We need a driverless delivery robot for hospitals, about 300 a year. Pharmacy loads it with medicines and it drives to the wards, where nurses sign in at the robot and take out their own load. It needs four separate compartments, each with its own locked door. Each must take 10 kg and a tote of 230 x 330 x 380 mm (330 is the height, 380 the depth). Nobody should have to reach below 350 mm or above 1.35 m to load or unload. Keep it under 600 mm wide, 950 mm long, 1.45 m high and 140 kg empty. It also has to turn round on the spot in a lift car 1.1 m wide.

Top speed is 1.8 m/s. Fully loaded, it must climb and park on an 8% ramp, cross 30 mm lift gaps and get over square 10 mm door sills. It has to watch for people all round, keep away from stairs, and come to rest within 1.2 m from full speed on a dry floor. It should run ten hours on a charge, then drive to its dock and be full again within five hours.

Things will go wrong, so plan for them. With a flat battery the doors must stay locked, but staff with a key must still be able to open them and push the robot out of the way. People will drag it by hand with up to 200 N and lean on an open door with 60 N. It gets wiped down every day, so no ledges or loose gaps around the medicines. Our own technicians should be able to change a battery or a drive on site.

**Design reasoning**

## Loads to design for

I estimate 110 to 124 kg empty, so the load cases use 124 + 40 = 164 kg.

- **Ramp:** with 2% rolling resistance, 164 × 9.81 × 0.10 × 0.1 m / 2 = 8 N m at each of two 200 mm wheels.
- **Speed:** 1.8 m/s is 172 rpm.
- **Worst wheel load:** the robot perched on both drive wheels, 164 × 9.81 / 2 = 800 N each.

## Layout

| Choice | Taken | Rejected, and why |
|---|---|---|
| Cells | two by two, doors on one side | Four stacked: 4 × 330 mm of tote from 350 mm up ends at 1.67 m. Back to back: 600 mm of width leaves under 300 mm of depth each, and the tote needs 380 |
| Drive axle | mid-length | 150 mm from one end, the far corner sweeps a 1.4 m circle |
| Floor contact | sprung drive wheels, four fixed-height castors | Rigid drive wheels: with the front castors on a 10 mm sill, they hang 5 mm in the air |
| Sight | two 270° scanners at opposite corners, in an open slot all round | One scanner in the front face is blind behind, and the robot reverses into its dock |

From the floor up there is a welded chassis, the scanner slot (223 to 263 mm), an electronics bay and the cabinet. The door mouths are 266 x 378 mm, from 407 to 1,201 mm above the floor. Four 28 mm posts carry the cabinet's deck across the bay.

## Keeping the drive wheels on the floor

Each wheel sits on a swing arm. A 4.5 N/mm spring, compressed from 126 to 95 mm, gives 139 N. At the wheel that is 139 × 266 / 166 = 223 N, and the drive's own weight brings it to about 300 N. The castors take the rest, so payload does not change the grip.

The pivot is 166 mm ahead of the axle and 50 mm above the floor, so drive or brake force shifts the wheel's load by only 50 / 166 = 0.3 of that force. A pivot at axle height would double this. Rubber buffers end the travel at 15 mm each way.

The price is a load that varies with travel. At full droop only about 125 N is left on the wheel.

## Drive and brakes

Between girder and outer tyre face there are 132 mm, and the battery fills the space inboard. An in-line gear motor would reach into it, so the motor sits in the hub and drives directly: 8 N m rated, 20 peak. The ramp uses the whole rating, with the peak left for starting.

- **Axle:** 800 N acts 70 mm outside the arm. At the clamped flat, 56 N m / 540 mm³ = 104 MPa, against a yield of 305 MPa for normalised C45; fatigue at the flat's sharp end is to be worked out.
- **Bearings:** the 6004 carries about 300 N and the 6003 about 500 N, far below their static 5.0 and 3.25 kN. A side push of 0.6 × 800 = 480 N at the tread adds 48 N m: some 1,040 N more on each bearing, 1,540 at most, and 104 N m / 540 mm³ = 193 MPa in all at the flat, both within those limits.
- **Parking:** the ramp asks 6.4 N m of each 20 N m spring-applied brake.
- **Stopping:** the tyres set the limit. At a friction of 0.6 each wheel keeps 300 / 1.18 = 254 N, so both give 305 N. That is 1.86 m/s², or 0.87 m from full speed.

## Doors that stay shut without power

The doors lie flush on concealed hinges at their outer edges. A soft foam gasket needs 78 N to close, which puts 78 × 170 / 330 = 40 N on the latch. The gear-motor latch stays locked without power and pushes the door ajar on release. Nurses sign in at the touchscreen by finger, badge or face; that only their own door opens is to be tested. Behind a keyed hatch, one knob opens all four by Bowden wires, and a switch releases the brakes from a standby pack.

## Pieces and processes at 300 a year

| Family | Material | Process, and what it asks |
|---|---|---|
| Tray, girders, shelves, end plates | steel S355, 3 and 4 mm | laser, bend, weld; inside radius of one thickness |
| Cabinet frame, 18 bars | aluminium 6063-T6, 30 x 30 slotted profile | sawn, drilled; M8 in cores, M4 in slots |
| Decks, doors, plates | aluminium 5052-H32, 1.5 to 5 mm | laser, bend |
| Cell liners | stainless 304, 0.8 mm | laser, bend, spot weld; seams sealed |
| Sill ramps, antenna panes | ABS sheet, 3 and 0.8 mm | routed; sealed in |
| Arms, clevises, hubs | aluminium 6061-T6 | milled or turned |
| Axles; pivot pins | C45; 42CrMo4 | turned |
| Large covers | ABS, 3 mm | thermoformed, routed; front and rear share tools |
| Grips; charging block | ABS; PA6-GF30 | injection moulded; draft, inside radii of half a wall |
| Tyres | natural rubber | vulcanised into two grooves of the hub |

Motors, brakes, castors, battery, scanners, latches, hinges and most electronics are bought; the power and lock boards are our own.

## Power and leads

The battery holds 25.6 V × 60 Ah = 1,536 Wh. At an estimated mean of 140 W that lasts 11 hours. The listed units take 83 W; at full speed, brakes and rolling add 44 + 58 W, and 185 W lasts 8.3 hours. The dock feeds 17 A through two copper pads under the rear: 60 / 17 = 3.5 hours, or 4.3 with those units on, plus the final taper.

Motor and sensor leads leave through the hollow axle; with the brake's lead they hang in slack loops beside the girder and end in keyed plugs. No wire crosses a door hinge. Stop buttons, bumpers and drop sensors remove the torque, open two contactors in series and drop the brakes. The two buttons stand on top, 1.3 m up and 0.11 m in from either end; with the rear one alone, a person in front would have to reach 0.69 m over the top.

## Assembly and service

1. Weld the chassis; add castors, then the drives built on the bench. Each spring goes in slack and an M8 jack screw loads it.
2. Fit the loaded electronics deck, the posts and the cabinet deck.
3. Set the frame on two dowels; add latches, liners, sill ramps and doors.
4. Close from the top down: cap, panels, belts, battery, skirts.

The battery slides out forward once the front skirt and the battery door are off. With its side skirt off, plugs pulled, and the jack screw and the clevis's four screws out, a drive comes out sideways.

## Check against the brief

| Target | Verdict |
|---|---|
| Under 600 x 950 x 1,450 mm | met: 504 over the skirt's screw heads, 824 over bumpers, 1,310 |
| Turn in 1.1 m | met: 0.91 m circle over the upper bumpers, doors shut |
| Under 140 kg | met by estimate, 110 to 124 kg; to be weighed |
| Tote, 10 kg, reach | room and reach met, cells 430 mm deep; floor load to be tested |
| 1.8 m/s, 8% ramp | speed met: 200 W / 8 N m = 25 rad/s, or 2.5 m/s; parking met: 6.4 of 20 N m, and 129 of the tyres' 305 N; the ramp takes the motors' whole continuous rating, so heating on a long climb is to be tested |
| 30 mm gap | a 75 mm castor sinks 3.1 mm; crossing at speed to be tested. **Missed** if a castor swivels over the gap: its 25 mm wheel drops in, so the 125 mm castors below need treads wider than 30 mm |
| 10 mm square sill | **missed** from a standstill: two loaded castors need about 468 N, the motors peak at 400. 6 mm needs 326 N, which the tyres hold only when driving forwards. With a run-up, to be tested. Castors of 125 mm must replace these: 10 mm then takes the same 326 N, still **missed** in reverse, where the tyres hold 305, until the castors grow further or the springs stiffen; the height and swivel room they cost are to be worked out |
| Stop within 1.2 m, dry | 0.87 m plus reaction time, for which 0.33 m or 180 ms is left; the devices' delays are to be added up, then tested |
| People and stairs | scanners all round; response to be tested. Stairs **missed** at full speed, until a safety-rated sensor backs up the camera |
| Ten hours; five-hour charge | ten hours not shown: they allow a mean of 154 W, so the share of driving is to be worked out, and the battery enlarged if it asks more; charge 3.5 to 4.3 h plus taper, to be tested |
| Flat battery: locked, opened by key, pushed | provided; standby pack to be tested |
| 200 N drag, 60 N on a door | two screwed blocks tie each grip to an upright; the door puts 60 × 0.338 = 20 N m on two hinge stops. Both to be tested |
| Wiping | met in shape: the liners' seams are sealed. The door mouth alone would leave a 3.2 mm sill with two screw heads behind it; a 3 mm ramp covers the heads, leaves 0.2 mm of sill and keeps 382 mm of level floor for the tote. A pane fills the 0.8 mm step round the tag antenna. Both are sealed in: sealant fills the 4 mm left on each side of the ramp, evens out its 0.5 mm toe, and slopes off the 2 to 3 mm lips at the mouth's sides and top (a liner comes out only once the ramp's seal is cut). ABS against the disinfectants to be tested |
| Battery or drive changed on site | access provided as above; to be tested |

Weak spots, and what they ask:

- On a wet floor (friction 0.3) the stop grows to 1.6 m, so the scanner fields are always set for that, and the robot slows where less is clear. Down a wet 8% ramp the slope takes 129 of the tyres' 165 N. The robot cannot tell wet from dry, so the controller holds speed down every ramp to 0.5 m/s, which stops in 0.6 m; a tenth less friction makes that 1 m, so the grip there is to be tested.
- The drop sensors look only 88 mm ahead of the castors once these trail (28 mm just after a change of direction), good for 0.4 m/s on a dry floor. Wet, 0.4 m/s takes 80 of the 88 mm, so near mapped stairs and in reverse the controller allows 0.2 m/s, and 0.1 until the castors trail. At full speed the tilted front camera must see the edge, and a safety-rated sensor must back it up. That sensor is still to be chosen: it has to see an edge 1.6 m ahead of the castors, plus the way covered while it reacts. The model below has neither this sensor nor the 125 mm castors; both hold up its release.
- The bumpers stand 16 mm proud. A wet stop from 0.2 m/s would take 20, so with the scanner fields off the controller allows 0.1 m/s: 5 mm, which leaves 110 ms to react, to be tested. The low edges are only 160 mm wide, so each end has a second one, 400 mm wide and 196 mm above the floor.

design.py (build123d, millimetres) builds the pieces and their assembly, and ends with product, the parts list, where each made piece names the folder of its shop programs. Its other words: bodies: what moves as one, the first standing still; joins: how the copies of a body hold; joints: a tree, each at 0 in the pose drawn; stops: copies that meet at the end of a range; rolls: how it runs on the floor; springs: their two ends; cables: drawn only; order: each copy with the way it comes from, and how far; show: about six seconds of the product at work; along: threaded on before the wire is fixed; carries: the load of its use; yearly: how many are made in a year; spec: the ratings, loads, sizes and flows of such a product; drives: what moves each axis; tools: tool points with their payload. Part 1 of 4:

FILE: design.py
"""Four-door hospital delivery robot. x: to its right, y: forward, z: up; the origin is on the floor between the drive wheels."""
import functools
import itertools
import math

from build123d import *


# ---- Covers
WIDTH, LENGTH, BASE_CORNER = 500, 780, 80
SIDE, END = WIDTH / 2, LENGTH / 2
WALL = 3  # ABS covers
SEAM, BOND = 0.6, 0.15  # gap between two covers, and for the glue under the top cover
SKIRT_TOP, BELT_LOW, BELT_TOP = 223, 263, 377  # the scanners look out between skirt and belt
EDGE_R, LIP = 10, 6  # the edges of skirt and belt roll into that slot at 45 degrees
ROLL = 11  # height that this roll takes
BASE_SEAM = 317  # y at which end and side covers meet; the corner has 5 degrees of draft there
ARCH_Z, ARCH_Y, CORNER_Z = 131, 267, 122  # the skirt rises over the castors
SKIRT_LOW, SKIRT_LOW_Y = 80, 213
CHIN_LOW, CHIN_X, CHIN_ROOT = 26, 100, (150, 110)
NOTCH_X, NOTCH_Z = 81, 50  # for the bumper edge
INSET_LOW, INSET_Y, INSET_LOW_Y = 188, 166, 139  # dark recess in each side skirt
SONAR_D, SONAR_HOLE, SONAR_PITCH, SKIRT_HOLE = 16, 17, 26, 5
END_SONARS = [(-88, 150), (88, 150)]  # x, z
SIDE_SONARS = [(-210, 186), (210, 186)]  # y, z
END_SKIRT_SCREWS = [(-116, 102), (116, 102)]
SIDE_SKIRT_SCREWS = [(-226, 118), (226, 118)]
SWITCH_Z, SWITCH_CUT = 145, (22.2, 30.4, 1.6)
LAMPS, LAMP_D, LAMP_HOLE = [(120, 165), (144, 165), (168, 165)], 8, 8.2
BODY_LOW, BODY_TOP = 378, 1230
BODY_END, BODY_SEAM = 396, 348.5
BUMPER_FACE, BUMPER_H = BODY_END + 16, NOTCH_Z - CHIN_LOW - 2  # the bumper edges are the first to touch a wall
UPPER_BUMPER, UPPER_BUMPER_LEAD, LEAD_SLEEVE = (400, 196), 176, 7  # wider than the castors' track: width, z; x of its lead
BUMPER_BOSSES = [(-145, UPPER_BUMPER[1]), (145, UPPER_BUMPER[1])]  # they back the skirt behind it
FLANK = (65, 18)  # the end faces fall back by 18 over their last 65
BODY_CORNER, BODY_CROWN = 40, 250
HATCH_W, HATCH_H, HATCH_Z, HATCH_R, HATCH_GAP = 284, 294, 564, 24, 1.2
HATCH_OPENING = (HATCH_W + 2 * HATCH_GAP, HATCH_H + 2 * HATCH_GAP, HATCH_R + HATCH_GAP)
LOCK_Z = 446
GRIP_Z, GRIP_FLOOR, GRIP_WALL, GRIP_X, GRIP_THREAD = 986, 364.5, 2.5, 187, (4, 10)
GRIP_SCREWS, GRIP_BLOCK = [(GRIP_X, GRIP_Z - 65), (GRIP_X, GRIP_Z + 65)], (46, 25, 15)  # blocks tie each grip to an upright
GRIP = [(173, 119), (215, 157), (222, 153), (201, 112)]  # upper half of a grip pocket: x, and z from its middle
GRIP_MOUTH, GRIP_HOOK, GRIP_BACK_W = 22, (17, 86), 25  # the fingers hook 17 deep behind the pocket's inner edge, over 86 of its length
GRIP_FILLET = 1.3  # half a wall, in the corners behind the flange
CAMERA_WINDOW, PANE_LAP = (104, 36), 6  # depth cameras in the front
STIFFENER, STIFFENER_LOW = (20, 1.5, 740), 448  # box section behind the side panel: width, wall, length
RIM_Z, RIM_R, RIM_DRAFT = 1238, 7, 3  # the dark rim turns in here
ROOF_Z, ROOF_END, ROOF_SLOPE = 1277, 340, 21
ROOF_SIDE = SIDE - (ROOF_Z - RIM_Z) / math.tan(math.radians(ROOF_SLOPE))
RIDGE_Z, RIDGE_Y, RIDGE_FOOT = 1308, 165, 275  # the wedge that carries the screen
TOP_COVER = (486, 672, 84)  # width, length, corner radius
RIM_OPENING, ROOF_R = (456, 636, 72), 32
TOP_STOPS = [(128, 290), (128, -290)]  # one within reach from either end
SCREEN_X, SCREEN_VIEW = -148, (136, 217)  # 10.1 inch
SCREEN_WINDOW = (SCREEN_VIEW[0] * math.cos(math.radians(ROOF_SLOPE)) + 3, SCREEN_VIEW[1] + 2, 3.5)
FINGER_READER, FINGER_WINDOW = (-205, -160), (26, 18, 3.5)
FACE_CAMERA, FACE_CAMERA_D = (-196, 275), 14
HATCH_LAP, KEEPER, KEEPER_MITRE = 8, (50, 10, 16), 60
LOCK_D, LOCK_FLAT, LOCK_L, LOCK_PLUG, LOCK_CAM, LOCK_BEZEL = 19, 16, 16, 13, 35, (30, 36, 3)
SKIRT_BOSS = (12, 5)  # outside, bore
END_SLOPE = math.degrees(math.atan2(ROOF_Z - 1 - RIM_Z, BODY_END - ROOF_END))
STOP_HEAD, STOP_RISE, STOP_TRAVEL, STOP_DEEP = 50, 32, 5, 47  # latched, each head still stands 12 or more proud of its cover
STOP_CUT, STOP_SEAT = 22.3, 30  # IEC 60947-5-1 D22; the buttons' seats above the roof plate
STOP_WELL, WELL_NECK, WELL_LIP = (52, 45), (42, 36), 1  # outside and bore of that seat's foot and neck; its lip above the top cover
SCREEN_REST, SCREEN_REST_Y, SCREEN_REST_SCREWS, SCREEN_T = (110, 10), 97, [(-30, 0), (30, 0)], 6

# ---- Chassis
PLATE, SHELF, BRACKET = 3, 4, 2  # steel sheet; the chassis is of the cold-forming grade S355MC to EN 10149-2, listed as S355
TRAY_LOW, TRAY_TOP, TRAY_X, TRAY_Y, TRAY_LIP, TRAY_FLANGE = 53, SKIRT_TOP - WALL, 97, 180, 30, 162
NECK_X, LEDGE_Y = 141, 218  # the part that stands in the scanner slot
SHELF_X, RIB_X, END_PLATE_Y, BULKHEAD_TOP = 212, 104, 372, 212
BAND_SCREWS = [(x, y) for x in (-154, 154) for y in (-150, 150)]
RIB_WINDOW, BULKHEAD_WAY, GIRDER_WAY, SONAR_WAY = (-280, 160), (182, 172), (118, 155), 138  # cable ways
RISER_Z, RISER, BAY_WAY, BAY_WAY_Y = 237, (72, 18, 8), (68, 100, 12), 120
RISER_LEADS = {"minus": (-26, 5), "switch": (5.5, 6), "lamp 1": (11, 2), "lamp 2": (15, 2), "lamp 3": (19, 2), "plus": (26, 5)}  # x, diameter
END_PLATE_X, SHELF_WELD_X = 198, 208  # the shelf is welded to the end plate out to here, so the plate carries each castor's outer side
DROP_NOTCH, NUT_NOTCH = (28, 16, 8), (14, 8, 5)  # width, depth, radius: in the shelf's edge, for each drop sensor's view and each skirt nut
BATTERY, BATTERY_PLAY, BATTERY_PLUG, BATTERY_PLUG_FEET = (186, 527, 108), 3, (70, 30, 18.5), [(-42, 0), (42, 0)]
BATTERY_POLES, BLADE = {"charge minus": -24, "minus": -12, "CAN": 0, "plus": 12, "charge plus": 24}, (2, 8)  # x of each blade; its section
BATTERY_DOOR, BATTERY_DOOR_SCREWS = (248, 104), [(x, z) for x in (-114, 114) for z in (122, 206)]
BATTERY_PAD, BATTERY_STOP_X = (100, 40, 12), 70  # firm foam, ASTM D1056 2A3, 80 kPa: squeezed to 8, it presses the pack onto two buffers with 320 N
BATTERY_KEY, BATTERY_GROOVE, BATTERY_KEY_X = (5, 10), (9, 11), 50  # width, height: a tooth in the front plate lets the pack in one way only
CHARGER, CHARGER_SCREWS = (136, 66, 3.5), [(x, 60) for x in (-54, -18, 18, 54)]
CHARGER_GUSSET, CHARGER_FILLET = 2.8, 1.8  # inside corners have half a wall's radius
CHARGER_HEEL = CHARGER_FILLET + CHARGER[2]
PAD, PAD_X, PAD_Y, PAD_SCREWS, PAD_STUD = (44, 44, 5), 36, 40, [(-11, -10), (11, -10)], (0, 10)
PAD_SLEEVE = (10, 6)  # diameter, length: it carries the current from pad to lug
PAD_SINK = (5.5, 11.2)  # ISO 10642 M5
LUG_T, LUG_REACH, LUG_H, GLAND_D = 1.2, 10, 20, 12
BUMPER_WAY, GROMMET, CLIP_H = (76, 38), 16, 4
SKIRT_FEET = [(-62, 0), (-46, 0)]
BELT_SCREW, BELT_BRACKET_T = [(-62, 0)], 4
SIDE_STRIP, END_STRIP, STRIP_WAY = (231, 600), (362, 300), (-195, -335)  # LED strips: from the middle, length; the hole for their leads

# ---- Castors
CASTOR_X, CASTOR_Y = 172, 305
CASTOR_D, CASTOR_W, CASTOR_H, CASTOR_TRAIL = 75, 25, 100, 30
CASTOR_PLATE, CASTOR_BOLTS, CASTOR_SHEET, CASTOR_HUB, CASTOR_RACE = (67, 77), (51.5, 61.5), 2.5, 32, 9
SHELF_TOP = CASTOR_H + SHELF
DROP_SENSORS, DROP_FEET, DROP_DEEP, DROP_LENS = [(-CASTOR_X, 132), (CASTOR_X, 132)], [(-18, 0), (18, 0)], 26, 9  # each on its castor's track

# ---- Drive wheels; sizes along the axle count from its inner end
WHEEL_D, TYRE_W, RIM_D, WHEEL_OUT = 200, 50, 170, 232
ARM_IN, ARM_W, PIN_D, SWING = 112, 25, 12, 5.1  # 15 of travel each way at the wheel
PIVOT, PIVOT_Z = 166, -50  # far ahead of the axle and below it: driving or braking changes the wheel's load by only 0.3 of its force
ARM_X, AXLE_Z = ARM_IN + ARM_W / 2, WHEEL_D / 2
HUB_OUT = WHEEL_OUT - ARM_IN
HUB_IN = HUB_OUT - TYRE_W
HUB_POCKETS, HUB_POCKET = 6, (50, 38, 6)  # radius of their circle, diameter, depth
RIM_GROOVES, RIM_GROOVE = (88, 104), (6, 1.5)  # they key the tyre, which is vulcanised on: where they start; width, depth
ROTOR_D, ROTOR_BORE, ROTOR_Z, HUB_FLOOR = 150, 135, (78, 105), 108
STATOR_Z, STATOR_SEAT, KEY = (84, 104), 22, (14, 6, 3.5)
AXLE_D, AXLE_FLAT, AXLE_BORE, COLLAR_D, LEAD_HOLE = 20, 8, 11, 26, (78, 9)
AXLE_BORE_DEEP = LEAD_HOLE[0] + 5
INNER_BEARING, INNER_BEARING_Z = (20, 27, 42, 12), 60  # 6004 with C3 play, which locates the wheel: bore, between the rings, outside, width
AXLE_SHOULDER, END_FLOAT = 107, 0.3
OUTER_BEARING, OUTER_BEARING_Z = (17, 22.8, 35, 10), AXLE_SHOULDER + END_FLOAT  # 6003, whose inner ring floats
SEAT_FIT = 0.01  # a side: the turning outer rings sit in N7 seats
COVER_T, COVER_SCREWS, COVER_CIRCLE, COVER_HOLE, COVER_JACKS = 6, 6, 160, 4.5, 3
NECK_D, NECK_FLATS, NECK_Z, SEAL = 44, 40, (38, 53), (35, 7)  # the cover's neck drives the brake disc
BRAKE_D, BRAKE_L, BRAKE_DISC, BRAKE_R = 125, 26, (100, 42, 47), 55
ARM_LOW, ARM_TAIL, ARM_TOP, TAIL_T, TAIL_Y = -7.5, -26, 82, 14, -64  # heights from the axle; the dropped tail's thickness and front
SPRING_Y, DROOP_Y, BUFFER, STOP_BAR_W = -100, -43, 20, 30
WHEEL_SOCKETS, WHEEL_PLUG = {"Motor": (118, 125), "Sensor": (118, 90)}, (15, 42)  # in the girder's flange; a plug's diameter and reach
# 4.5 N/mm, and 139 N fitted: 300 N under each drive wheel, which leaves half of the empty robot's weight on the castors
SPRING_OD, SPRING_WIRE, SPRING_COILS, SPRING_FREE = 32, 3.2, 10, 126
SEAT, SEAT_H, JACK_SEAT_H = (34, 4, 24), 13, 24  # spring seats: flange, its height, spigot; whole heights
JACK_SCREW, JACK_HEAD, JACK_LIFT, JACK_BORE = (8, 70), (13, 5.3), 40, 8.2  # the spring goes in slack; screwed home, the jack screw lifts its floating lower seat
JACK_DEEP = JACK_SCREW[1] - TAIL_T - JACK_LIFT
SPRING_LOW = ARM_TAIL + JACK_LIFT + SEAT[1]
SPRING_FITTED = TRAY_TOP - PLATE - SEAT[1] - AXLE_Z - SPRING_LOW
CLAMP, CLAMP_SCREWS = (60, 12), [(x, y) for x in (-6.5, 6.5) for y in (-20, 20)]
CLEVIS_GAP, CLEVIS_W, CLEVIS_R, CLEVIS_TOP = ARM_W + 2.4, ARM_W + 14, TRAY_Y - PIVOT, 100
HUB_THREAD, CLAMP_THREAD, SEAT_THREAD, BUFFER_THREAD = (4, 12), (5, 15), (5, SEAT_H), (6, 12)  # size, depth
STATOR_GROOVE, PIN_GROOVE = (21, 1.3), (11.5, 1.1)  # DIN 471 22 x 1.2 and 12 x 1
BUSH_D, LEAD_IN = PIN_D + 2, 0.5
CLEVIS_ROOT, CLEVIS_ROOT_R, PIN_CLIP = PIVOT_Z + 36, 8, CLEVIS_W / 2 + 0.1
CLEVIS_SCREWS = [(x, z) for x in (-9, 9) for z in (27, 89)]

# ---- Decks
MID_T, DECK_T, DECK_BEND, DECK_TOP, DECK_FLANGE = 5, 4, 5, 373, 36
MID_TOP = BELT_LOW + MID_T
POST_THREAD, POST_CHAMFER = (8, 19), 0.5
DOWEL_HOLE, DOWEL_X = 7.98, (-135, 135)  # reamed tight for ISO 2338 8 m6; both dowels enter the rear end rail
POSTS, POST_D, POST_H = [(x, y) for x in (-120, 120) for y in (-204, 204)], 28, DECK_TOP - DECK_T - MID_TOP
SCANNER, SCANNER_D, SCANNER_BODY = (188, -336), 60, (62, 62, 50)
SEAT_T, SEAT_FEET, SEAT_HOLES = 3, [(-22, -20), (-22, 20)], [(-20, 35), (20, 35)]  # seat of a scanner or camera
CAMERA, CAMERA_TILT, CAMERA_FEET = (22, 90, 25), 30, [(-36, -20), (-36, 20)]  # the upper camera is tilted at the floor, and sees it from 0.7 m ahead
HARNESS_WAY, HARNESS_WAY_Y, LOOM_STRAP, LOOM_STRAP_Y = (200, 44, 10), -304, (68, 43, 12, 1.5), 192  # strap: width, height, band, thickness
FAN, FAN_SCREWS = (60, 25), [(-25, -25), (25, 25)]
SPEAKER, SPEAKER_SCREWS = (190, -215), [(-27, -27), (27, 27)]
RAIL_SCREWS = [(-36, 0), (36, 0)]
BOARD_T, STANDOFF = 1.6, 12
POWER_BOARD, POWER_HOLES = (150, 90), [(x, y) for x in (-70, 0, 70) for y in (-40, 40)]
LOCK_BOARD, LOCK_HOLES = (110, 70), [(x, y) for x in (-50, 50) for y in (-30, 30)]
POWER_PLUGS = {name: (18 * k - 54, y) for y, row in ((-29, ("supply", "switch", "5 V", "12 V", "safety", "fan 1", "fan 2")),
                                                     (29, ("lamp 1", "lamp 2", "lamp 3", "strip 1", "strip 2", "bus"))) for k, name in enumerate(row)}
LOCK_PLUGS = {name: (16 * k - 40, -20) for k, name in enumerate(("latch 1", "latch 2", "latch 3", "latch 4", "supply", "bus"))}
CASES = {  # bought units: length, width, height, sockets
    "Computer": (190, 90, 48, 13), "Servo driver": (150, 96, 34, 10), "Contactor": (44, 40, 44, 3), "Main fuse": (56, 24, 24, 2),
    "Branch fuse": (44, 20, 20, 2), "Charge fuse": (56, 24, 22, 4), "Safety controller": (126, 45, 42, 18), "Brake supply": (90, 70, 46, 5),
    "Converter 12 V": (74, 60, 30, 4), "Converter 5 V": (64, 50, 22, 2), "Ethernet switch": (80, 60, 26, 5), "Inertial sensor": (30, 30, 12, 1),
    "Sensor hub": (70, 44, 20, 6), "Tag reader": (110, 80, 18, 5), "Modem": (110, 80, 16, 5), "Isolator": (48, 48, 26, 0), "Latch pull": (36, 30, 20, 0)}
CASE_FOOT, PLUG = 2, 8

# ---- Cabinet
BAR, SLOT_LIP, SLOT_FLOOR, CORE_D = 30, 2.1, 6, 6.8  # 30 x 30 profile, slot 8
FRAME_X, UPRIGHT_Y, END_RAIL_Y = 210, 322, 345
CELL_W, CELL_H, CELL_Y, LINER = 274, 386, 169, 0.8
LEVELS = [DECK_TOP + BAR / 2 + k * (CELL_H + BAR) for k in range(3)]  # middles of the rails
CELL_Z = [z + (CELL_H + BAR) / 2 for z in LEVELS[:2]]
FRAME_FACE, FRAME_TOP = FRAME_X + BAR / 2, LEVELS[2] + BAR / 2
LONG_RAIL, MID_RAIL, CROSS_RAIL, UPRIGHT = 2 * END_RAIL_Y + BAR, 2 * UPRIGHT_Y - BAR, 2 * FRAME_X - BAR, 2 * CELL_H + BAR
FRAME_BOLTS, FRAME_THREAD, FRAME_COUNTERBORE = (-160, -110, 110, 160), 18, 14
BARS = {  # length, tapped ends, counterbores from +x and from -y
    "Long rail": (LONG_RAIL, False, (-END_RAIL_Y, -CELL_Y, CELL_Y, END_RAIL_Y), (-UPRIGHT_Y, UPRIGHT_Y)), "Mid rail": (MID_RAIL, True, (-CELL_Y, CELL_Y), ()),
    "Upright": (UPRIGHT, True, (0,), ()), "Cross rail": (CROSS_RAIL, True, (), ()), "End rail": (CROSS_RAIL, True, FRAME_BOLTS, ())}
LINER_H, LINER_BACK, LINER_LAP = CELL_H - 1, FRAME_FACE - 17, 15
LINER_TAB, LINER_TAB_SCREWS = (67, 128), (24, 110)  # middle and width; by their tabs the liners brace the plain side
LINER_SCREWS = [(-FRAME_X, -100), (-FRAME_X, 100)]  # their heads lie below the surround's sill
SILL_RAMP, SILL_TOP, HEAD_POCKET = (264, 50, 3), (20, 0.5), (10, 2.4)  # width, depth, height; its level part and its toe; room for a screw head
TAG_WINDOW = (110, 110, 10)
ROOF_T, ROOF_SCREWS = 2, [(x, y) for x in (-FRAME_X, FRAME_X) for y in (-230, 230)]
ROOF_TOP, ROOF_WAY, ROOF_WAY_X = FRAME_TOP + ROOF_T, (130, 140, 15), -110
CAP_BOSS_D, CAP_BOSS_Y, CAP_BOSS_X, CAP_THREAD = 14, 368, (-115, -55, 55, 115), (4, 9.5)
CAP_BOSS_H = round(RIM_Z - ROOF_TOP + (BODY_END - CAP_BOSS_Y) * math.tan(math.radians(END_SLOPE)) - 4.15, 1)
PANEL_STEP, PANEL_LEG, PANEL_SCREW, PANEL_BRACKET_W = 16, 42, 34, 40
PANEL_FOOT_Z, PANEL_HOOK_Z = BODY_LOW + 3, ROOF_TOP + 3 - PANEL_LEG
SERVICE_Z, SERVICE_H, SERVICE_T = 594, 196, 2  # plate behind the hatch
SERVICE_SCREWS = [(x, z) for x in (-FRAME_X, FRAME_X) for z in (-80, 80)]
CAMERA_Z = (MID_TOP + SEAT_HOLES[0][1], FRAME_TOP - BAR - 51)  # middles of their windows

# ---- Doors
DOOR_T, DOOR_H, DOOR_GAP, DOOR_EDGE, DOOR_OPEN = 1.5, 414, 2, 345, 105  # wide open, a door clears the end panel by 1.6
HINGE_X, HINGE_Y, HINGE_Z, HINGE_LEAF = -SIDE + 6, DOOR_EDGE - 6, 140, 4
HINGE_H, HINGE_BLOCK = 80, (17, 12, 108, 2)  # a tapped block between pan and skin takes each hinge
FOAM_T, FOAM_FITTED = 5, 3.4  # gaskets and foam tape
PAN_X, PAN_EDGE, PAN_PLAY = -FRAME_FACE - DOOR_T - FOAM_FITTED, 325, 0.6  # the door's inner pan; room a side for bending, coats and glue
HINGE_DOOR_SCREWS, HINGE_FRAME_SCREWS = [(4, -46), (4, 46)], [(-FRAME_X - HINGE_X, -28), (-FRAME_X - HINGE_X, 28)]  # x, z from the pin
OPENING, GASKET = (CELL_W - 8, CELL_H - 8), (5, FOAM_T)
GASKET_OPENING = (OPENING[0] + 2, OPENING[1] + 2, 11)
SURROUND_SCREWS = [(y, z) for y in (-UPRIGHT_Y, UPRIGHT_Y) for z in (500, LEVELS[1], 1108)]
LATCH, LATCH_X, LATCH_LIFT, PULL_STROKE = (58, 14, 74), -FRAME_FACE + 2, 6, 10
LATCH_MOUTH, OVERTRAVEL = 26, 1  # depth of the mouth; a door can be pushed so far past shut, to let the bolt drop
LATCH_SCREWS = [(LATCH_X + 44, -26), (LATCH_X + 44, 26)]
STRIKER_Y, STRIKER_SCREWS, POST_FOOT = 9, [(19, -12), (19, 12)], 14

CLEAR_M4, CLEAR_M5, CLEAR_M6, CLEAR_M8, DOWEL_SLIP = 4.5, 5.5, 6.6, 9, 8.3
CLINCH = {3: (4.2, 6.3, 1.5), 4: (5.4, 7.9, 2), 5: (6.4, 8.7, 2), 8: (10.5, 12.7, 5.5)}  # self-clinching nuts: hole, body, height
NUTS = {  # standard, thread, flats, height of the hexagon, whole height
    "Nut M4": ("ISO10511", 4, 7, 3.2, 5), "Nut M5": ("ISO10511", 5, 8, 4, 6), "Nut M6": ("ISO4032", 6, 10, 5.2, 5.2), "Nut M8": ("ISO10511", 8, 13, 6.8, 9.2)}


# ---- Helpers
ON = (Align.CENTER, Align.CENTER, Align.MIN)
UNDER = (Align.CENTER, Align.CENTER, Align.MAX)
BOTH = (1, -1)
PITCH = {3: 0.5, 4: 0.7, 5: 0.8, 6: 1, 8: 1.25}
TAP_DRILL = {3: 2.5, 4: 3.3, 5: 4.2, 6: 5, 8: 6.8}


def rounded_line(points, close=False):
    """A line through (u, v) or (u, v, corner radius)."""
    corners, stations = [Vector(*p[:2]) for p in points], []
    for k, (point, at) in enumerate(zip(points, corners)):
        if len(point) < 3 or not point[2]:
            stations.append([at])
            continue
        back, on = (corners[k - 1] - at).normalized(), (corners[(k + 1) % len(corners)] - at).normalized()
        half = math.radians(back.get_angle(on)) / 2
        run, sag = point[2] / math.tan(half), point[2] / math.sin(half) - point[2]
        stations.append([at + back * run, at + (back + on).normalized() * sag, at + on * run])
    edges = []
    for k, station in enumerate(stations):
        if len(station) == 3:
            edges.append(Edge.make_three_point_arc(*station))
        if close or k + 1 < len(stations):
            edges.append(Edge.make_line(station[-1], stations[(k + 1) % len(stations)][0]))
    return Wire(edges)


def outline(points):
    """A face inside such a line."""
    turn = sum(a[0] * b[1] - a[1] * b[0] for a, b in zip(points, [*points[1:], points[0]]))
    return Face(rounded_line(points if turn > 0 else points[::-1], close=True))


def mirrored(half):
    """The points of a right half, and back along the left one."""
    return [*half, *[(-p[0], *p[1:]) for p in half[::-1]]]


def grown(face, by):
    return Face(face.outer_wire().offset_2d(by)) if by else face


def body_plan(side=SIDE, end=BODY_END, size=1.0, inset=0):
    """The cabinet from above; size scales its corners, and inset gives a parallel line."""
    half = math.atan2(FLANK[1], FLANK[0]) / 2
    quarter = [(side - inset, end - FLANK[1] * size - inset * math.tan(math.pi / 4 - half), BODY_CORNER * size - inset),
               (side - FLANK[0] * size - inset * math.tan(half), end - inset, BODY_CROWN * size - inset)]
    return outline(mirrored([*[(x, -y, r) for x, y, r in quarter[::-1]], *quarter]))


def grip_outline(side=1):
    half = [(side * x, z, r) for (x, z), r in zip(GRIP, (14, 2.8, 2.8, 20))]
    return outline([*[(x, GRIP_Z + z, r) for x, z, r in half], *[(x, GRIP_Z - z, r) for x, z, r in half[::-1]]])


def slope_z(x):
    """Height of the top cover's underside on its side slopes."""
    return RIM_Z + (SIDE - abs(x)) * math.tan(math.radians(ROOF_SLOPE))


def sheet_section(points, t, r=None):
    """Section of a bent sheet: one face runs through the points, the other lies t to their left; r is the inside radius."""
    r, line = r or abs(t), [Vector(*p) for p in points]
    lefts = [Vector(a.Y - b.Y, b.X - a.X).normalized() for a, b in zip(line, line[1:])]
    near, far = [], []
    for point, before, after in zip(line, [lefts[0], *lefts], [*lefts, lefts[-1]]):
        turn = before.cross(after).Z * t
        radii = (0, 0) if abs(turn) < 1e-9 else (r + abs(t), r) if turn > 0 else (r, r + abs(t))
        other = point + (before + after) * (t / (1 + before.dot(after)))
        near.append((point.X, point.Y, radii[0]))
        far.append((other.X, other.Y, radii[1]))
    return outline(near + far[::-1])


def fold(plane, points, t, width, r=None):
    """Adds a bent sheet that reaches equally far to both sides of the plane."""
    extrude(plane * sheet_section(points, t, r), amount=width / 2, both=True)


def holes(plane, points, d, depth=None):
    """Cuts round holes square to the plane: right through, or so deep behind it."""
    with BuildSketch(plane) as sketch, Locations(*points):
        Circle(d / 2)
    extrude(sketch.sketch, amount=-(depth or 2000), both=not depth, mode=Mode.SUBTRACT)


def tapped(plane, points, d, depth):
    """Cuts blind threads; the tap drill runs three pitches deeper."""
    holes(plane, points, d, depth)
    holes(plane, points, TAP_DRILL[d], depth + 3 * PITCH[d])


def windows(plane, points, w, h, r):
    with BuildSketch(plane) as sketch, Locations(*points):
        RectangleRounded(w, h, r)
    extrude(sketch.sketch, amount=2000, both=True, mode=Mode.SUBTRACT)


def turned(points, mode=Mode.ADD):
    """Revolves an outline of (radius, z) about z."""
    revolve(Plane.XZ * outline(points), Axis.Z, mode=mode)


def ring(outside, bore, low, high, mode=Mode.ADD):
    turned([(bore / 2, low), (outside / 2, low), (outside / 2, high), (bore / 2, high)], mode)


def block(xs, ys, zs, mode=Mode.ADD):
    with Locations((sum(xs) / 2, sum(ys) / 2, sum(zs) / 2)):
        Box(abs(xs[1] - xs[0]), abs(ys[1] - ys[0]), abs(zs[1] - zs[0]), mode=mode)


def pan(plane, w, h, depth, t, r=None, short=(1, 1)):
    """Adds a w x h pan that lies on the plane, with four flanges that end short of its corners."""
    bend = t + (r or t)
    with BuildSketch(plane) as floor:
        Rectangle(w - 2 * bend, h - 2 * bend)
    extrude(floor.sketch, amount=t)
    for out, reach, length in ((plane.x_dir, w / 2, h - 2 * short[0]), (plane.y_dir, h / 2, w - 2 * short[1])):
        for side in BOTH:
            across = Plane(plane.origin, out * side, (out * side).cross(plane.z_dir))
            fold(across, [(reach - bend - 1, 0), (reach, 0), (reach, depth)], t, length - 2 * bend, r)


def at(point, up=(0, 0, 1), along=None):
    """A place with its z along up."""
    return Location(Plane(point, along or ((0, 1, 0) if up[0] else (1, 0, 0)), up))


def on(places, *inner):
    """Every inner place within every one of the places."""
    return [place * spot for place in places for spot in inner]


def spots(places, points=((0, 0),)):
    """x and y of points that are given within each of the places."""
    return [(round(p.position.X, 3), round(p.position.Y, 3)) for p in on(places, *[Pos(*point) for point in points])]


def case_feet(name):
    return [(side * (CASES[name][0] / 2 + 6), 0) for side in BOTH]


def case_sockets(name):
    length, _, height, count = CASES[name]
    return [(length * ((k + 0.5) / count - 0.5), 0, height) for k in range(count)]


# ---- Places
UP, DOWN, RIGHT, LEFT, AHEAD, BEHIND = (0, 0, 1), (0, 0, -1), (1, 0, 0), (-1, 0, 0), (0, 1, 0), (0, -1, 0)
ENDS = [Location(), Rot(0, 0, 180)]  # rear and front, or right and left
ARMS = [Pos(side * ARM_X, 0, AXLE_Z) for side in BOTH]
AXLES = on(ENDS, at((ARM_IN, 0, AXLE_Z), RIGHT, DOWN))
AXLE_BOOTS = [axle * Rot(0, 0, -side * 90) for axle, side in zip(AXLES, BOTH)]  # the leads leave forward
SOCKET_PLACES = {name: [Pos(side * x, y, TRAY_TOP) for side in BOTH] for name, (x, y) in WHEEL_SOCKETS.items()}
PINS = [at((side * ARM_X, PIVOT, AXLE_Z + PIVOT_Z), (side, 0, 0)) for side in BOTH]
CASTORS = [Pos(x, y, CASTOR_H) for y in (-CASTOR_Y, CASTOR_Y) for x in (CASTOR_X, -CASTOR_X)]
FORKS = [c * Rot(0, 0, round(math.degrees(math.atan2(c.position.X, -c.position.Y)))) for c in CASTORS]
CASTOR_HOLES = [(x * CASTOR_BOLTS[0] / 2, y * CASTOR_BOLTS[1] / 2) for x in BOTH for y in BOTH]
GIRDER_WAYS = [(GIRDER_WAY[0], end * GIRDER_WAY[1]) for end in BOTH]
SONAR_WAYS = mirrored([(SONAR_WAY, END_SONARS[0][1])])
DROPS = on(ENDS, *[at((x, -END_PLATE_Y, z), AHEAD) for x, z in DROP_SENSORS])
CLIPS = on(ENDS, at((BUMPER_WAY[0], -240, CASTOR_H), DOWN))
BATTERY_AT = Pos(0, BUFFER - TRAY_Y, SHELF_TOP + BATTERY[2] / 2)  # the middle of its rear face
BATTERY_PLUG_AT = BATTERY_AT * at((0, -BUFFER, 0), AHEAD)
BATTERY_STOPS = on([BATTERY_PLUG_AT], *[Pos(side * BATTERY_STOP_X, 0) for side in BOTH])
CHARGER_AT = Pos(0, -END_PLATE_Y, CHIN_LOW + 3)
PADS = on([CHARGER_AT], *[Pos(side * PAD_X, PAD_Y, -PAD[2]) for side in BOTH])
SLEEVES = on(PADS, Pos(*PAD_STUD, PAD[2]))
LUGS = on(SLEEVES, Pos(0, 0, PAD_SLEEVE[1]))
GLANDS = [at((x, y, CASTOR_H), DOWN) for x, y in spots(LUGS, [(0, LUG_REACH)])]
SKIRT_BRACKETS = on(ENDS, *[Pos(SIDE - WALL, y, SHELF_TOP) for y, _ in SIDE_SKIRT_SCREWS])
BELT_BRACKETS = on(ENDS, *[Pos(SIDE - WALL, y, MID_TOP) for y in (-140, 140)], *[at((x, WALL - END, MID_TOP), UP, BEHIND) for x in (-80, 80)])
PANEL_SPOTS = [*[Pos(SIDE - WALL, y, 0) for y in (-170, 170)], *on(ENDS, *[at((x, WALL - BODY_END, 0), UP, BEHIND) for x in (-120, 120)])]
SCANNERS = on(ENDS, Pos(*SCANNER, MID_TOP) * Rot(0, 0, -45))
SEATS = [*on(SCANNERS, Pos(-SCANNER_BODY[0] / 2, 0, 0)), at((0, END - 2 * WALL - 1 - CAMERA[0], MID_TOP), UP, AHEAD)]
CAMERA_SEAT_AT, TILTED = at((0, END_RAIL_Y - CAMERA_FEET[0][0], FRAME_TOP - BAR), DOWN, AHEAD), Rot(0, -CAMERA_TILT, 0)
CAMERAS = [SEATS[2], CAMERA_SEAT_AT * TILTED]
FANS = on(ENDS, Pos(190, 225, MID_TOP))
FAN_PLACES = [FANS[0] * at((0, 0, FAN[1]), DOWN), FANS[1]]  # the front fan blows into the bay, the rear one out of it
SPEAKER_AT = Pos(*SPEAKER, MID_TOP)
RAIL_AT = Pos(-85, 20, MID_TOP)
SERVICE = at((0, -UPRIGHT_Y - BAR / 2 - SERVICE_T, SERVICE_Z), BEHIND)
POWER_AT = at((184, 0, BELT_LOW + STANDOFF), UP, AHEAD)
ON_SERVICE = {"Tag reader": Pos(62, 48), "Isolator": Pos(66, -52), "Latch pull": Pos(-4, -55), "Lock board": Pos(-70, 20, STANDOFF - SERVICE_T), "Brake release": Pos(-35, 76)}
SERVICE_UNITS = ["Tag reader", "Isolator", "Latch pull"]
LOCK_BOARD_AT, RELEASE_AT = SERVICE * ON_SERVICE["Lock board"], SERVICE * ON_SERVICE["Brake release"]
ON_MID_DECK = {name: [Location((x, y, MID_TOP), (0, 0, turn)) for x, y, turn in places] for name, places in {
    "Computer": [(0, 266, 0)], "Servo driver": [(-180, 0, 90)], "Brake supply": [(-85, -110, 90)], "Contactor": [(-75, -265, 90), (-15, -265, 90)], "Main fuse": [(60, -265, 90)],
    "Converter 12 V": [(88, 55, 90)], "Converter 5 V": [(88, -55, 90)], "Ethernet switch": [(-85, 125, 0)], "Inertial sensor": [(85, 135, 0)],
    "Sensor hub": [(-180, 245, 0)], "Branch fuse": [(26, -265, 90)], "Charge fuse": [(94, -265, 90)]}.items()}
UNITS = {**ON_MID_DECK, "Safety controller": [RAIL_AT * Location((0, 0, 7.5), (0, 0, 90))], "Modem": [at((30, 0, ROOF_TOP), UP, AHEAD)],
         **{name: [SERVICE * ON_SERVICE[name]] for name in SERVICE_UNITS}}
AERIALS = [Pos(x, y, ROOF_TOP) for y in (-190, 190) for x in (-50, 70)]
WELLS = [Pos(x, y, ROOF_TOP) for x, y in TOP_STOPS]
STOPS = on(WELLS, Pos(0, 0, STOP_SEAT))
SWITCH_AT = at((0, -END, SWITCH_Z), BEHIND, UP)
LOCK_AT = at((0, -BODY_END, LOCK_Z), BEHIND, DOWN)
SONARS = on(ENDS, *[at((x, WALL - END, z), BEHIND) for x, z in END_SONARS], *[at((SIDE - WALL, y, z), RIGHT) for y, z in SIDE_SONARS])
LAMP_PLACES = [at((x, -END, z), BEHIND) for x, z in LAMPS]
DOORS = [Location((0, 0, z), (turn, 0, 0)) for z in CELL_Z[::-1] for turn in (0, 180)]  # doors 1 to 4; 2 and 4 are turned over
HINGES = on(DOORS, *[Pos(HINGE_X, HINGE_Y, side * HINGE_Z) for side in BOTH])
CELLS = [Pos(0, side * CELL_Y, z - (CELL_H - LINER_H) / 2) for z in CELL_Z[::-1] for side in BOTH]
LATCH_POSTS = DOORS[::2]
GRIPS = [Location(), Location((0, 0, 2 * GRIP_Z), (0, 180, 0))]
GRIP_BLOCKS = on(GRIPS, *[Pos(x, GRIP_WALL - GRIP_FLOOR, z) for x, z in GRIP_SCREWS])
SCREEN_AT, FINGER_AT, FACE_AT = [Location((x, y, slope_z(x)), (0, -ROOF_SLOPE, 0)) for x, y in ((SCREEN_X, 0), FINGER_READER, FACE_CAMERA)]
SCREEN_TAPES = on([SCREEN_AT], *[Pos(0, side * SCREEN_REST_Y, -SCREEN_T - FOAM_FITTED) for side in BOTH])
SCREEN_RESTS, SCREEN_REST_H = [Pos(x, y, ROOF_TOP) for x, y in spots(SCREEN_TAPES)], SCREEN_TAPES[0].position.Z - ROOF_TOP


# ---- Covers
def base_body(edge, far, inset=0, past=0):
    """The base's form from a height far to an edge that rolls inward, and so much past that edge."""
    way = math.copysign(1, edge - far)
    knee = edge - way * (LIP + inset * math.tan(math.pi / 8))
    with BuildPart() as body:
        with BuildSketch(Plane.XY.offset(far)):
            RectangleRounded(WIDTH - 2 * inset, LENGTH - 2 * inset, BASE_CORNER - inset)
        extrude(amount=edge + way * past - far)
        chamfer(body.edges().group_by(Axis.Z)[-(way > 0)], abs(edge - knee) + past)
        fillet(body.edges().filter_by_position(Axis.Z, knee - 0.1, knee + 0.1), EDGE_R - inset)
    return body.part


def chin_line():
    """The lower edge of an end skirt, from its middle outward."""
    return [(NOTCH_X, NOTCH_Z, 3.5), (NOTCH_X, CHIN_LOW, 3), (CHIN_X, CHIN_LOW, 8), (*CHIN_ROOT, 14), (SIDE + 1, CORNER_Z)]


@functools.cache
def plain_skirt():
    with BuildPart() as skirt:  # drawn at the rear
        add(base_body(SKIRT_TOP, CHIN_LOW - 1))
        add(base_body(SKIRT_TOP, 0, WALL, 1), mode=Mode.SUBTRACT)
        with BuildSketch(Plane.XZ.offset(BASE_SEAM)):
            add(outline(mirrored([*chin_line(), (SIDE + 1, BELT_LOW)])))
        extrude(amount=END, mode=Mode.INTERSECT)
        with BuildSketch(Plane.XZ):
            with Locations(*END_SONARS), GridLocations(SONAR_PITCH, 0, 2, 1):
                Circle(SONAR_HOLE / 2)
            with Locations((-UPPER_BUMPER_LEAD, UPPER_BUMPER[1])):
                Circle(LEAD_SLEEVE / 2 + 1)
            with Locations(*END_SKIRT_SCREWS):
                Circle(SKIRT_HOLE / 2)
        extrude(amount=LENGTH, mode=Mode.SUBTRACT)
    return skirt.part


def make_front_skirt():
    return plain_skirt()


def make_rear_skirt():
    with BuildPart() as skirt:
        add(plain_skirt())
        with BuildSketch(Plane.XZ):
            with Locations((0, SWITCH_Z)):
                RectangleRounded(*SWITCH_CUT)  # 22 x 30 rocker switch
            with Locations(*LAMPS):
                Circle(LAMP_HOLE / 2)
        extrude(amount=LENGTH, mode=Mode.SUBTRACT)
    return skirt.part


def sill_line():
    """The lower edge of a side skirt, from its middle outward."""
    return [(SKIRT_LOW_Y, SKIRT_LOW, 20), (ARCH_Y, ARCH_Z, 14), (BASE_SEAM - SEAM, CORNER_Z)]


def inset_line():
    """The edge of its recess, from the top down."""
    return [(INSET_Y, SKIRT_TOP - ROLL - 1, 4), (INSET_LOW_Y, INSET_LOW, 10)]


def make_side_skirt():
    with BuildPart() as skirt:
        add(base_body(SKIRT_TOP, SKIRT_LOW - 1))
        add(base_body(SKIRT_TOP, 0, WALL, 1), mode=Mode.SUBTRACT)
        with BuildSketch(Plane.YZ):
            add(outline(mirrored([*sill_line(), (BASE_SEAM - SEAM, BELT_LOW), (INSET_Y, BELT_LOW), *inset_line()])))
            with Locations(*SIDE_SONARS), GridLocations(SONAR_PITCH, 0, 2, 1):
                Circle(SONAR_HOLE / 2, mode=Mode.SUBTRACT)
            with Locations(*SIDE_SKIRT_SCREWS):
                Circle(SKIRT_HOLE / 2, mode=Mode.SUBTRACT)
        extrude(amount=WIDTH, mode=Mode.INTERSECT)
    return skirt.part


def make_skirt_inset():
    roll, lap = SKIRT_TOP - ROLL, 12
    with BuildPart() as inset:
        with BuildSketch(Plane.YZ.offset(SIDE - WALL)):
            add(outline(mirrored([(INSET_LOW_Y + lap / 2, INSET_LOW - lap, 5), (INSET_Y + lap, roll - lap / 2, 3), (INSET_Y + lap, roll, 2),
                                  (INSET_Y - SEAM, roll), (INSET_Y - SEAM, SKIRT_TOP, 1)])))
        extrude(amount=-WALL)
    return inset.part


@functools.cache
def make_rear_belt():
    with BuildPart() as belt:
        add(base_body(BELT_LOW, BELT_TOP))
        add(base_body(BELT_LOW, BELT_TOP + 1, WALL, 1), mode=Mode.SUBTRACT)
        split(bisect_by=Plane.XZ.offset(BASE_SEAM))
    return belt.part


def with_camera_window(cover, z):
    with BuildPart() as front:
        add(cover)
        with BuildSketch(Plane.XZ), Locations((0, z)):
            SlotOverall(*CAMERA_WINDOW)
        extrude(amount=LENGTH, mode=Mode.SUBTRACT)
    return front.part


def make_front_belt():
    return with_camera_window(make_rear_belt(), CAMERA_Z[0])


def make_side_belt():
    with BuildPart() as belt:
        add(base_body(BELT_LOW, BELT_TOP))
        add(base_body(BELT_LOW, BELT_TOP + 1, WALL, 1), mode=Mode.SUBTRACT)
        block((0, WIDTH), (SEAM - BASE_SEAM, BASE_SEAM - SEAM), (0, BODY_TOP), Mode.INTERSECT)
    return belt.part


def cabinet_body(inset=0, past=0):
    with BuildPart() as body:
        with BuildSketch(Plane.XY.offset(BODY_LOW - past)):
            add(body_plan(inset=inset))
        extrude(amount=BODY_TOP - SEAM - BODY_LOW + 2 * past)
    return body.part


@functools.cache
def end_panel():
    with BuildPart() as panel:
        add(cabinet_body())
        add(cabinet_body(WALL, 1), mode=Mode.SUBTRACT)
        split(bisect_by=Plane.XZ.offset(BODY_SEAM))
    return panel.part


def make_rear_panel():
    with BuildPart() as panel:
        add(end_panel())
        with BuildSketch(Plane.XZ):
            with Locations((0, HATCH_Z)):
                RectangleRounded(*HATCH_OPENING)
            add([grip_outline(side) for side in BOTH])
        extrude(amount=LENGTH, mode=Mode.SUBTRACT)
    return panel.part


def make_front_panel():
    return with_camera_window(end_panel(), CAMERA_Z[1])


def make_side_panel():
    with BuildPart() as panel:
        with BuildSketch(Plane.YZ.offset(SIDE)), Locations((0, BODY_LOW)):
            Rectangle(2 * (BODY_SEAM - SEAM), BODY_TOP - SEAM - BODY_LOW, align=(Align.CENTER, Align.MIN))
        extrude(amount=-WALL)
    return panel.part


def make_panel_stiffener():
    w, wall, length = STIFFENER
    with BuildPart() as stiffener:  # keeps the flat panel straight, and lands on the frame when it is pushed
        with BuildSketch():
            Rectangle(w, w)
            Rectangle(w - 2 * wall, w - 2 * wall, mode=Mode.SUBTRACT)
        extrude(amount=length)
    return stiffener.part


def make_corner_filler():
    with BuildPart() as filler:  # shuts the gap where the cabinet's corner overhangs the belt
        with BuildSketch():
            add(body_plan(inset=WALL))
            RectangleRounded(WIDTH - 4, LENGTH - 4, BASE_CORNER - 2, mode=Mode.SUBTRACT)
            with Locations((SIDE - BASE_CORNER + 8, -BODY_SEAM - 1)):
                Rectangle(BASE_CORNER, BASE_CORNER, align=(Align.MIN, Align.MAX), mode=Mode.INTERSECT)
        extrude(amount=WALL / 2, both=True)
    return filler.part


def rim_body(inset=0, low=BODY_TOP):
    """The cap without its wedge: an upright lip, and slopes that rise to a flat top."""
    slope = math.radians(ROOF_SLOPE)
    knee = RIM_Z - BOND - inset * (1 / math.cos(slope) - math.tan(slope))
    with BuildPart() as body:
        for z in (low - RIM_R, knee):
            with BuildSketch(Plane.XY.offset(z)):
                add(body_plan(inset=inset - (knee - z) * math.tan(math.radians(RIM_DRAFT))))
        for z, side, end in ((ROOF_Z - 1, ROOF_SIDE + 1 / math.tan(slope), ROOF_END), (ROOF_Z, ROOF_SIDE - 4, ROOF_END - 2)):  # it follows the top cover's blend
            with BuildSketch(Plane.XY.offset(z - BOND - inset)):
                add(body_plan(side - inset * math.tan(slope / 2), end - inset / 3, 0.4))
        loft(ruled=True)
        fillet(body.edges().filter_by_position(Axis.Z, knee - 0.1, knee + 0.1), RIM_R - inset)
        split(bisect_by=Plane.XY.offset(low))
    return body.part


def make_cap_rim():
    with BuildPart() as rim:
        add(rim_body())
        add(rim_body(WALL, BODY_TOP - 1), mode=Mode.SUBTRACT)
        with BuildSketch(Plane.XY.offset(BODY_TOP)):
            RectangleRounded(*RIM_OPENING)  # leaves a ledge under the top cover
        extrude(amount=RIDGE_Z - BODY_TOP, mode=Mode.SUBTRACT)
    return rim.part


def roof_line(y):
    """The top cover's underside across the robot at y: the slope on the door side runs on up to the ridge."""
    share = min(max((RIDGE_FOOT - abs(y)) / (RIDGE_FOOT - RIDGE_Y), 0), 1)
    ridge = ROOF_Z + (RIDGE_Z - ROOF_Z) * share * share * (3 - 2 * share)
    ridge_x, eave = (ridge - RIM_Z) / math.tan(math.radians(ROOF_SLOPE)) - SIDE, SIDE + 10
    return [(eave, slope_z(eave)), (ROOF_SIDE, ROOF_Z, ROOF_R), (ridge_x, ridge, ROOF_R), (-eave, slope_z(eave))]


@functools.cache
def roof_body():
    with BuildPart() as body:
        for y in range(-352, 353, 11):
            with BuildSketch(Plane.XZ.offset(-y)):
                add(outline([(SIDE + 25, BODY_TOP - 10), *roof_line(y), (-SIDE - 25, BODY_TOP - 10)]))
        loft()
    return body.part


def make_top_cover():
    with BuildPart() as cover:
        with BuildSketch(Plane.XY.offset(slope_z(TOP_COVER[0] / 2) + 1)):  # its eaves are trimmed level
            RectangleRounded(*TOP_COVER)
            with Locations((SCREEN_X, 0)):
                RectangleRounded(*SCREEN_WINDOW, mode=Mode.SUBTRACT)
            with Locations(FINGER_READER):
                RectangleRounded(*FINGER_WINDOW, mode=Mode.SUBTRACT)
            with Locations(FACE_CAMERA):
                Circle(FACE_CAMERA_D / 2, mode=Mode.SUBTRACT)
            with Locations(*TOP_STOPS):
                Circle(WELL_NECK[0] / 2 + BOND, mode=Mode.SUBTRACT)
        extrude(amount=100)
        add(roof_body().moved(Pos(0, 0, WALL)), mode=Mode.INTERSECT)
        add(roof_body(), mode=Mode.SUBTRACT)
    return cover.part


def make_grip():
    with BuildPart() as grip:
        for lap, front, back in ((-0.4, 0, WALL), (6, WALL, WALL + GRIP_WALL)):  # the face, and a flange behind the panel
            with BuildPart():
                with BuildSketch(Plane.XZ):
                    add(grown(grip_outline(), lap))
                    if front:
                        add(grown(grip_outline(), -2), mode=Mode.SUBTRACT)
                extrude(amount=LENGTH)
                add(cabinet_body(front), mode=Mode.INTERSECT)
                add(cabinet_body(back, 1), mode=Mode.SUBTRACT)
        add(grip_pocket(GRIP_WALL) & cabinet_body(WALL))
        add(finger_room(GRIP_WALL - 0.5) & grip_heel())
        add(finger_room() & cabinet_body(WALL + GRIP_WALL), mode=Mode.SUBTRACT)
        add(grip_pocket(), mode=Mode.SUBTRACT)
        behind = cabinet_body(WALL + GRIP_WALL - 0.1).solid()
        fillet([edge for edge in grip.part.edges() if behind.is_inside(edge @ 0.5) and edge.is_interior], GRIP_FILLET)
        holes(Plane.XZ, GRIP_SCREWS, 5)
    return grip.part


def grip_pocket(skin=0):
    """The room for the fingers, with its draft; with skin, the cup round it."""
    with BuildPart() as pocket:
        with BuildSketch(Plane.XZ.offset(GRIP_FLOOR - skin)), Locations((GRIP_X, GRIP_Z)):
            RectangleRounded(GRIP_MOUTH + 2 * skin, 2 * (GRIP[-1][1] - 2 + skin), 8 + skin)
        extrude(amount=BODY_END - GRIP_FLOOR + skin + 2, taper=-2)
        fillet(pocket.faces().sort_by(Axis.Y)[-1].edges(), 1.5 + skin)
    return pocket.part


def finger_room(skin=0):
    """The undercut beside the pocket, which the mould forms from behind; with skin, the wall round it."""
    (deep, length), lap = GRIP_HOOK, 3
    with BuildPart() as room:
        with BuildSketch(Plane.XZ.offset(GRIP_FLOOR - GRIP_WALL)), Locations((GRIP_X - (GRIP_MOUTH + deep - lap) / 2, GRIP_Z)):
            RectangleRounded(deep + lap + 2 * skin, length + 2 * skin, 2 + skin)
        extrude(amount=BODY_END - GRIP_FLOOR + GRIP_WALL, taper=-1 if skin else 1)
    return room.part


def grip_heel(blend=fillet, size=GRIP_FILLET + GRIP_WALL):
    """The room behind the panel, as far as the undercut's last wall, into which it blends."""
    last_wall = Plane(finger_room(GRIP_WALL - 0.5).faces().sort_by(Axis.X)[0])
    with BuildPart() as heel:
        add(cabinet_body(WALL))
        split(bisect_by=last_wall, keep=Keep.BOTTOM)
        blend(heel.edges().filter_by(Axis.Z).sort_by(Axis.Y)[0], size)
    return heel.part


def make_grip_back():
    with BuildPart() as back:  # shuts the undercut
        Box(GRIP_BACK_W, WALL, GRIP_HOOK[1] + 2 * GRIP_WALL, align=(Align.MIN, Align.MIN, Align.CENTER))
    return back.part


def make_grip_block():
    (length, t, w), reach = GRIP_BLOCK, FRAME_X - GRIP_X
    with BuildPart() as tie:
        block(((reach - length) / 2, (reach + length) / 2), (0, t), (-w / 2, w / 2))
        tapped(Plane.XZ, [(0, 0)], *GRIP_THREAD)
        holes(Plane.XZ, [(reach, 0)], CLEAR_M4)
    return tie.part


def make_hatch():
    with BuildPart() as hatch:
        with BuildSketch(Plane.XZ.offset(BODY_END)):
            with Locations((0, HATCH_Z)):
                RectangleRounded(HATCH_W, HATCH_H, HATCH_R)
            with BuildSketch(mode=Mode.SUBTRACT), Locations((0, LOCK_Z)):  # double-D hole of a 19 mm cam lock
                Circle(LOCK_D / 2 + 0.1)
                Rectangle(LOCK_FLAT + 0.2, 2 * LOCK_D, mode=Mode.INTERSECT)
        extrude(amount=-WALL)
    return hatch.part


def make_hatch_frame():
    with BuildPart() as frame:
        with BuildSketch(Plane.XZ.offset(BODY_END - WALL)), Locations((0, HATCH_Z)):
            RectangleRounded(HATCH_W + 2 * HATCH_LAP, HATCH_H + 2 * HATCH_LAP, HATCH_R)
            RectangleRounded(HATCH_W - 2 * HATCH_LAP, HATCH_H - 2 * HATCH_LAP, HATCH_R - HATCH_LAP, mode=Mode.SUBTRACT)
        extrude(amount=-WALL)
    return frame.part


def make_hatch_tab():
    step = WALL + 0.3
    with BuildPart() as tab:  # hooks behind the hatch frame
        with BuildSketch(Plane.YZ):
            add(outline([(0, -26), (step + 3, -26), (step + 3, 6), (step + 1.5, 6), (step, 3), (step, -3), (0, -3)]))
        extrude(amount=15, both=True)
    return tab.part

def make_lock_keeper():
    length, t, h = KEEPER
    run = t / 2 * math.tan(math.radians(KEEPER_MITRE))
    with BuildPart() as keeper:  # the cam runs up its ramp and draws the hatch in
        with BuildSketch():
            add(outline(mirrored([(length / 2 + run, -t / 2), (length / 2 - run, t / 2)])))
        extrude(amount=h / 2, both=True)
    return keeper.part


def make_camera_pane():
    with BuildPart() as pane:  # bonded behind the window
        with BuildSketch():
            SlotOverall(*[size + 2 * PANE_LAP for size in CAMERA_WINDOW])
        extrude(amount=WALL)
    return pane.part


def make_light_band():
    with BuildPart() as band:  # opal floor of the scanner slot; it glows under the strips on the slot's ceiling
        with BuildSketch(Plane.XY.offset(TRAY_TOP)):
            RectangleRounded(WIDTH - 2 * ROLL, LENGTH - 2 * ROLL, BASE_CORNER - ROLL)
            RectangleRounded(2 * NECK_X + 8, 2 * LEDGE_Y + 4, 3, mode=Mode.SUBTRACT)
        extrude(amount=WALL)
        holes(Plane.XY, BAND_SCREWS, 5)
        holes(Plane.XY, spots(BELT_BRACKETS, BELT_SCREW), 10)  # the driver reaches the belt's screws
    return band.part


def make_skirt_boss():
    with BuildPart() as boss:
        Cylinder(SKIRT_BOSS[0] / 2, END - WALL - END_PLATE_Y - PLATE, align=ON)
        Hole(SKIRT_BOSS[1] / 2)
    return boss.part


def make_cap_boss():
    with BuildPart() as boss:  # bonded under the rim's end slope
        Cylinder(CAP_BOSS_D / 2, 2 * CAP_BOSS_H, align=ON)
        split(bisect_by=Plane(Location((0, 0, CAP_BOSS_H), (END_SLOPE, 0, 0))), keep=Keep.BOTTOM)
        tapped(Plane(at((0, 0, 0), DOWN)), [(0, 0)], *CAP_THREAD)
    return boss.part


def well_profiles():
    """The stop well from its lip: outside and inside; and from its foot: inside."""
    (foot, room), (neck, cup), top, shoulder = STOP_WELL, WELL_NECK, ROOF_Z + WALL + WELL_LIP - ROOF_TOP, ROOF_Z - WALL - ROOF_TOP
    return ([(neck / 2 - 0.5, top), (neck / 2, top - 0.5), (neck / 2, shoulder), (foot / 2, shoulder), (foot / 2, 0)],
            [(cup / 2, top), (cup / 2, STOP_SEAT), (STOP_CUT / 2, STOP_SEAT), (STOP_CUT / 2, STOP_SEAT - PLATE)],
            [(room / 2, 0), (room / 2, STOP_SEAT - PLATE)])


def make_stop_well():
    outside, cup, room = well_profiles()
    with BuildPart() as well:  # bonded tight into the top cover; the button's gasket seals its floor, and the roof plate takes the blow
        turned([*outside, *room, *cup[::-1]])
    return well.part


def make_screen_rest():
    with BuildPart() as rest:  # carries the screen and the touch on it
        Box(*SCREEN_REST, 2 * SCREEN_REST_H, align=ON)
        split(bisect_by=Plane(Location((0, 0, SCREEN_REST_H), (0, -ROOF_SLOPE, 0))), keep=Keep.BOTTOM)
        tapped(Plane(at((0, 0, 0), DOWN)), SCREEN_REST_SCREWS, *CAP_THREAD)
    return rest.part


def make_skirt_bracket():
    rise = SIDE_SKIRT_SCREWS[0][1] - SHELF_TOP
    with BuildPart() as bracket:
        fold(Plane.XZ, [(SKIRT_FEET[0][0] - 8, 0), (0, 0), (0, rise + 10)], PLATE, 30)
        holes(Plane.XY, SKIRT_FEET, 5)
        holes(Plane.YZ, [(0, rise)], CLINCH[4][0])
    return bracket.part


def make_belt_bracket():
    with BuildPart() as bracket:
        fold(Plane.XZ, [(BELT_SCREW[0][0] - 10, 0), (0, 0), (0, 70)], BELT_BRACKET_T, 40, DECK_BEND)
        holes(Plane.XY, BELT_SCREW, CLINCH[4][0])
    return bracket.part


def make_panel_bracket():
    with BuildPart() as bracket:  # a foot at a panel's lower edge and, turned over, a hook at its upper one
        fold(Plane.XZ, [(BRACKET - PANEL_STEP, -PANEL_LEG), (BRACKET - PANEL_STEP, 0), (0, 0), (0, 26)], BRACKET, PANEL_BRACKET_W)
        holes(Plane.YZ, [(0, -PANEL_SCREW)], 5)
    return bracket.part


# ---- Chassis: a welded frame
def make_tray():
    low = SHELF_TOP - TRAY_LIP
    with BuildPart() as tray:  # the battery's floor, level with the shelves
        fold(Plane.XZ, [(TRAY_X, low), (TRAY_X, SHELF_TOP), (-TRAY_X, SHELF_TOP), (-TRAY_X, low)], PLATE, 2 * TRAY_Y)
    return tray.part


def make_right_girder():
    with BuildPart() as girder:  # laps the tray's lip
        fold(Plane.XZ, [(TRAY_FLANGE, TRAY_TOP), (TRAY_X, TRAY_TOP), (TRAY_X, TRAY_LOW)], PLATE, 2 * TRAY_Y)
        holes(Plane.XY, BAND_SCREWS, CLINCH[4][0])
        holes(Plane.XY, [(ARM_X, SPRING_Y)], CLEAR_M5)
        holes(Plane.XY, [*GIRDER_WAYS, *WHEEL_SOCKETS.values()], GROMMET)
    return girder.part


def make_left_girder():
    with BuildPart() as girder:
        mirror(make_right_girder(), Plane.YZ)
    return girder.part


@functools.cache
def castor_shelf():
    rear = lambda points: [p for p in points if p[1] < -TRAY_Y]
    with BuildPart() as shelf:  # drawn at the rear
        fold(Plane.YZ, [(-END_PLATE_Y, CASTOR_H), (-TRAY_Y, CASTOR_H), (-TRAY_Y, BELT_LOW), (-LEDGE_Y, BELT_LOW)], SHELF, 2 * SHELF_X)
        with BuildSketch(Plane.XZ):  # the bulkhead narrows in the scanner slot
            add(outline(mirrored([(SHELF_X, 0), (SHELF_X, BULKHEAD_TOP, 10), (NECK_X, BULKHEAD_TOP, 3), (NECK_X, BELT_TOP)])))
        extrude(amount=END, mode=Mode.INTERSECT)
        with BuildSketch():
            add(outline(mirrored([(SHELF_X, -END_PLATE_Y, SHELF_X - SHELF_WELD_X), (SHELF_X, 0)])))
            for places, (width, depth, radius) in ((DROP_SENSORS, DROP_NOTCH), (END_SKIRT_SCREWS, NUT_NOTCH)):
                with Locations(*[(x, -END_PLATE_Y) for x, _ in places]):
                    RectangleRounded(width, 2 * depth, radius, mode=Mode.SUBTRACT)
        extrude(amount=BELT_TOP, mode=Mode.INTERSECT)
        floor = Plane.XY.offset(SHELF_TOP)
        holes(floor, spots(CASTORS[:2], CASTOR_HOLES), CLEAR_M8)
        holes(floor, rear(spots(SKIRT_BRACKETS, SKIRT_FEET)), 4)  # M4
        holes(floor, rear(POSTS), CLEAR_M8)
        holes(floor, rear([*POSTS, *spots(BELT_BRACKETS, BELT_SCREW)]), 16, SHELF)  # for screws and driver
        holes(Plane.XZ, mirrored([BULKHEAD_WAY]), GROMMET)
    return shelf.part


def make_rear_shelf():
    z = BATTERY_AT.position.Z
    with BuildPart() as shelf:
        add(castor_shelf())
        holes(Plane.XY, spots(GLANDS), GLAND_D + 0.3)
        holes(Plane.XZ, mirrored([(BATTERY_STOP_X, z)]), CLEAR_M6)
        holes(Plane.XZ, [(x, z) for x, _ in BATTERY_PLUG_FEET], 4)  # M4
        windows(Plane.XZ, [(0, RISER_Z)], *RISER)
    return shelf.part


def make_front_shelf():
    x, top = BATTERY[0] / 2 + BATTERY_PLAY, SHELF_TOP + BATTERY[2] + BATTERY_PLAY
    with BuildPart() as shelf:
        add(castor_shelf())
        holes(Plane.XZ, [(side * ARM_X + u, AXLE_Z + z) for side in BOTH for u, z in CLEVIS_SCREWS], CLEAR_M6)
        with BuildSketch(Plane.XZ):  # the battery slides through the bulkhead
            add(outline(mirrored([(x, 0), (x, top, BATTERY_PLAY)])))
        extrude(amount=TRAY_Y + 3 * SHELF, mode=Mode.SUBTRACT)
    return shelf.part
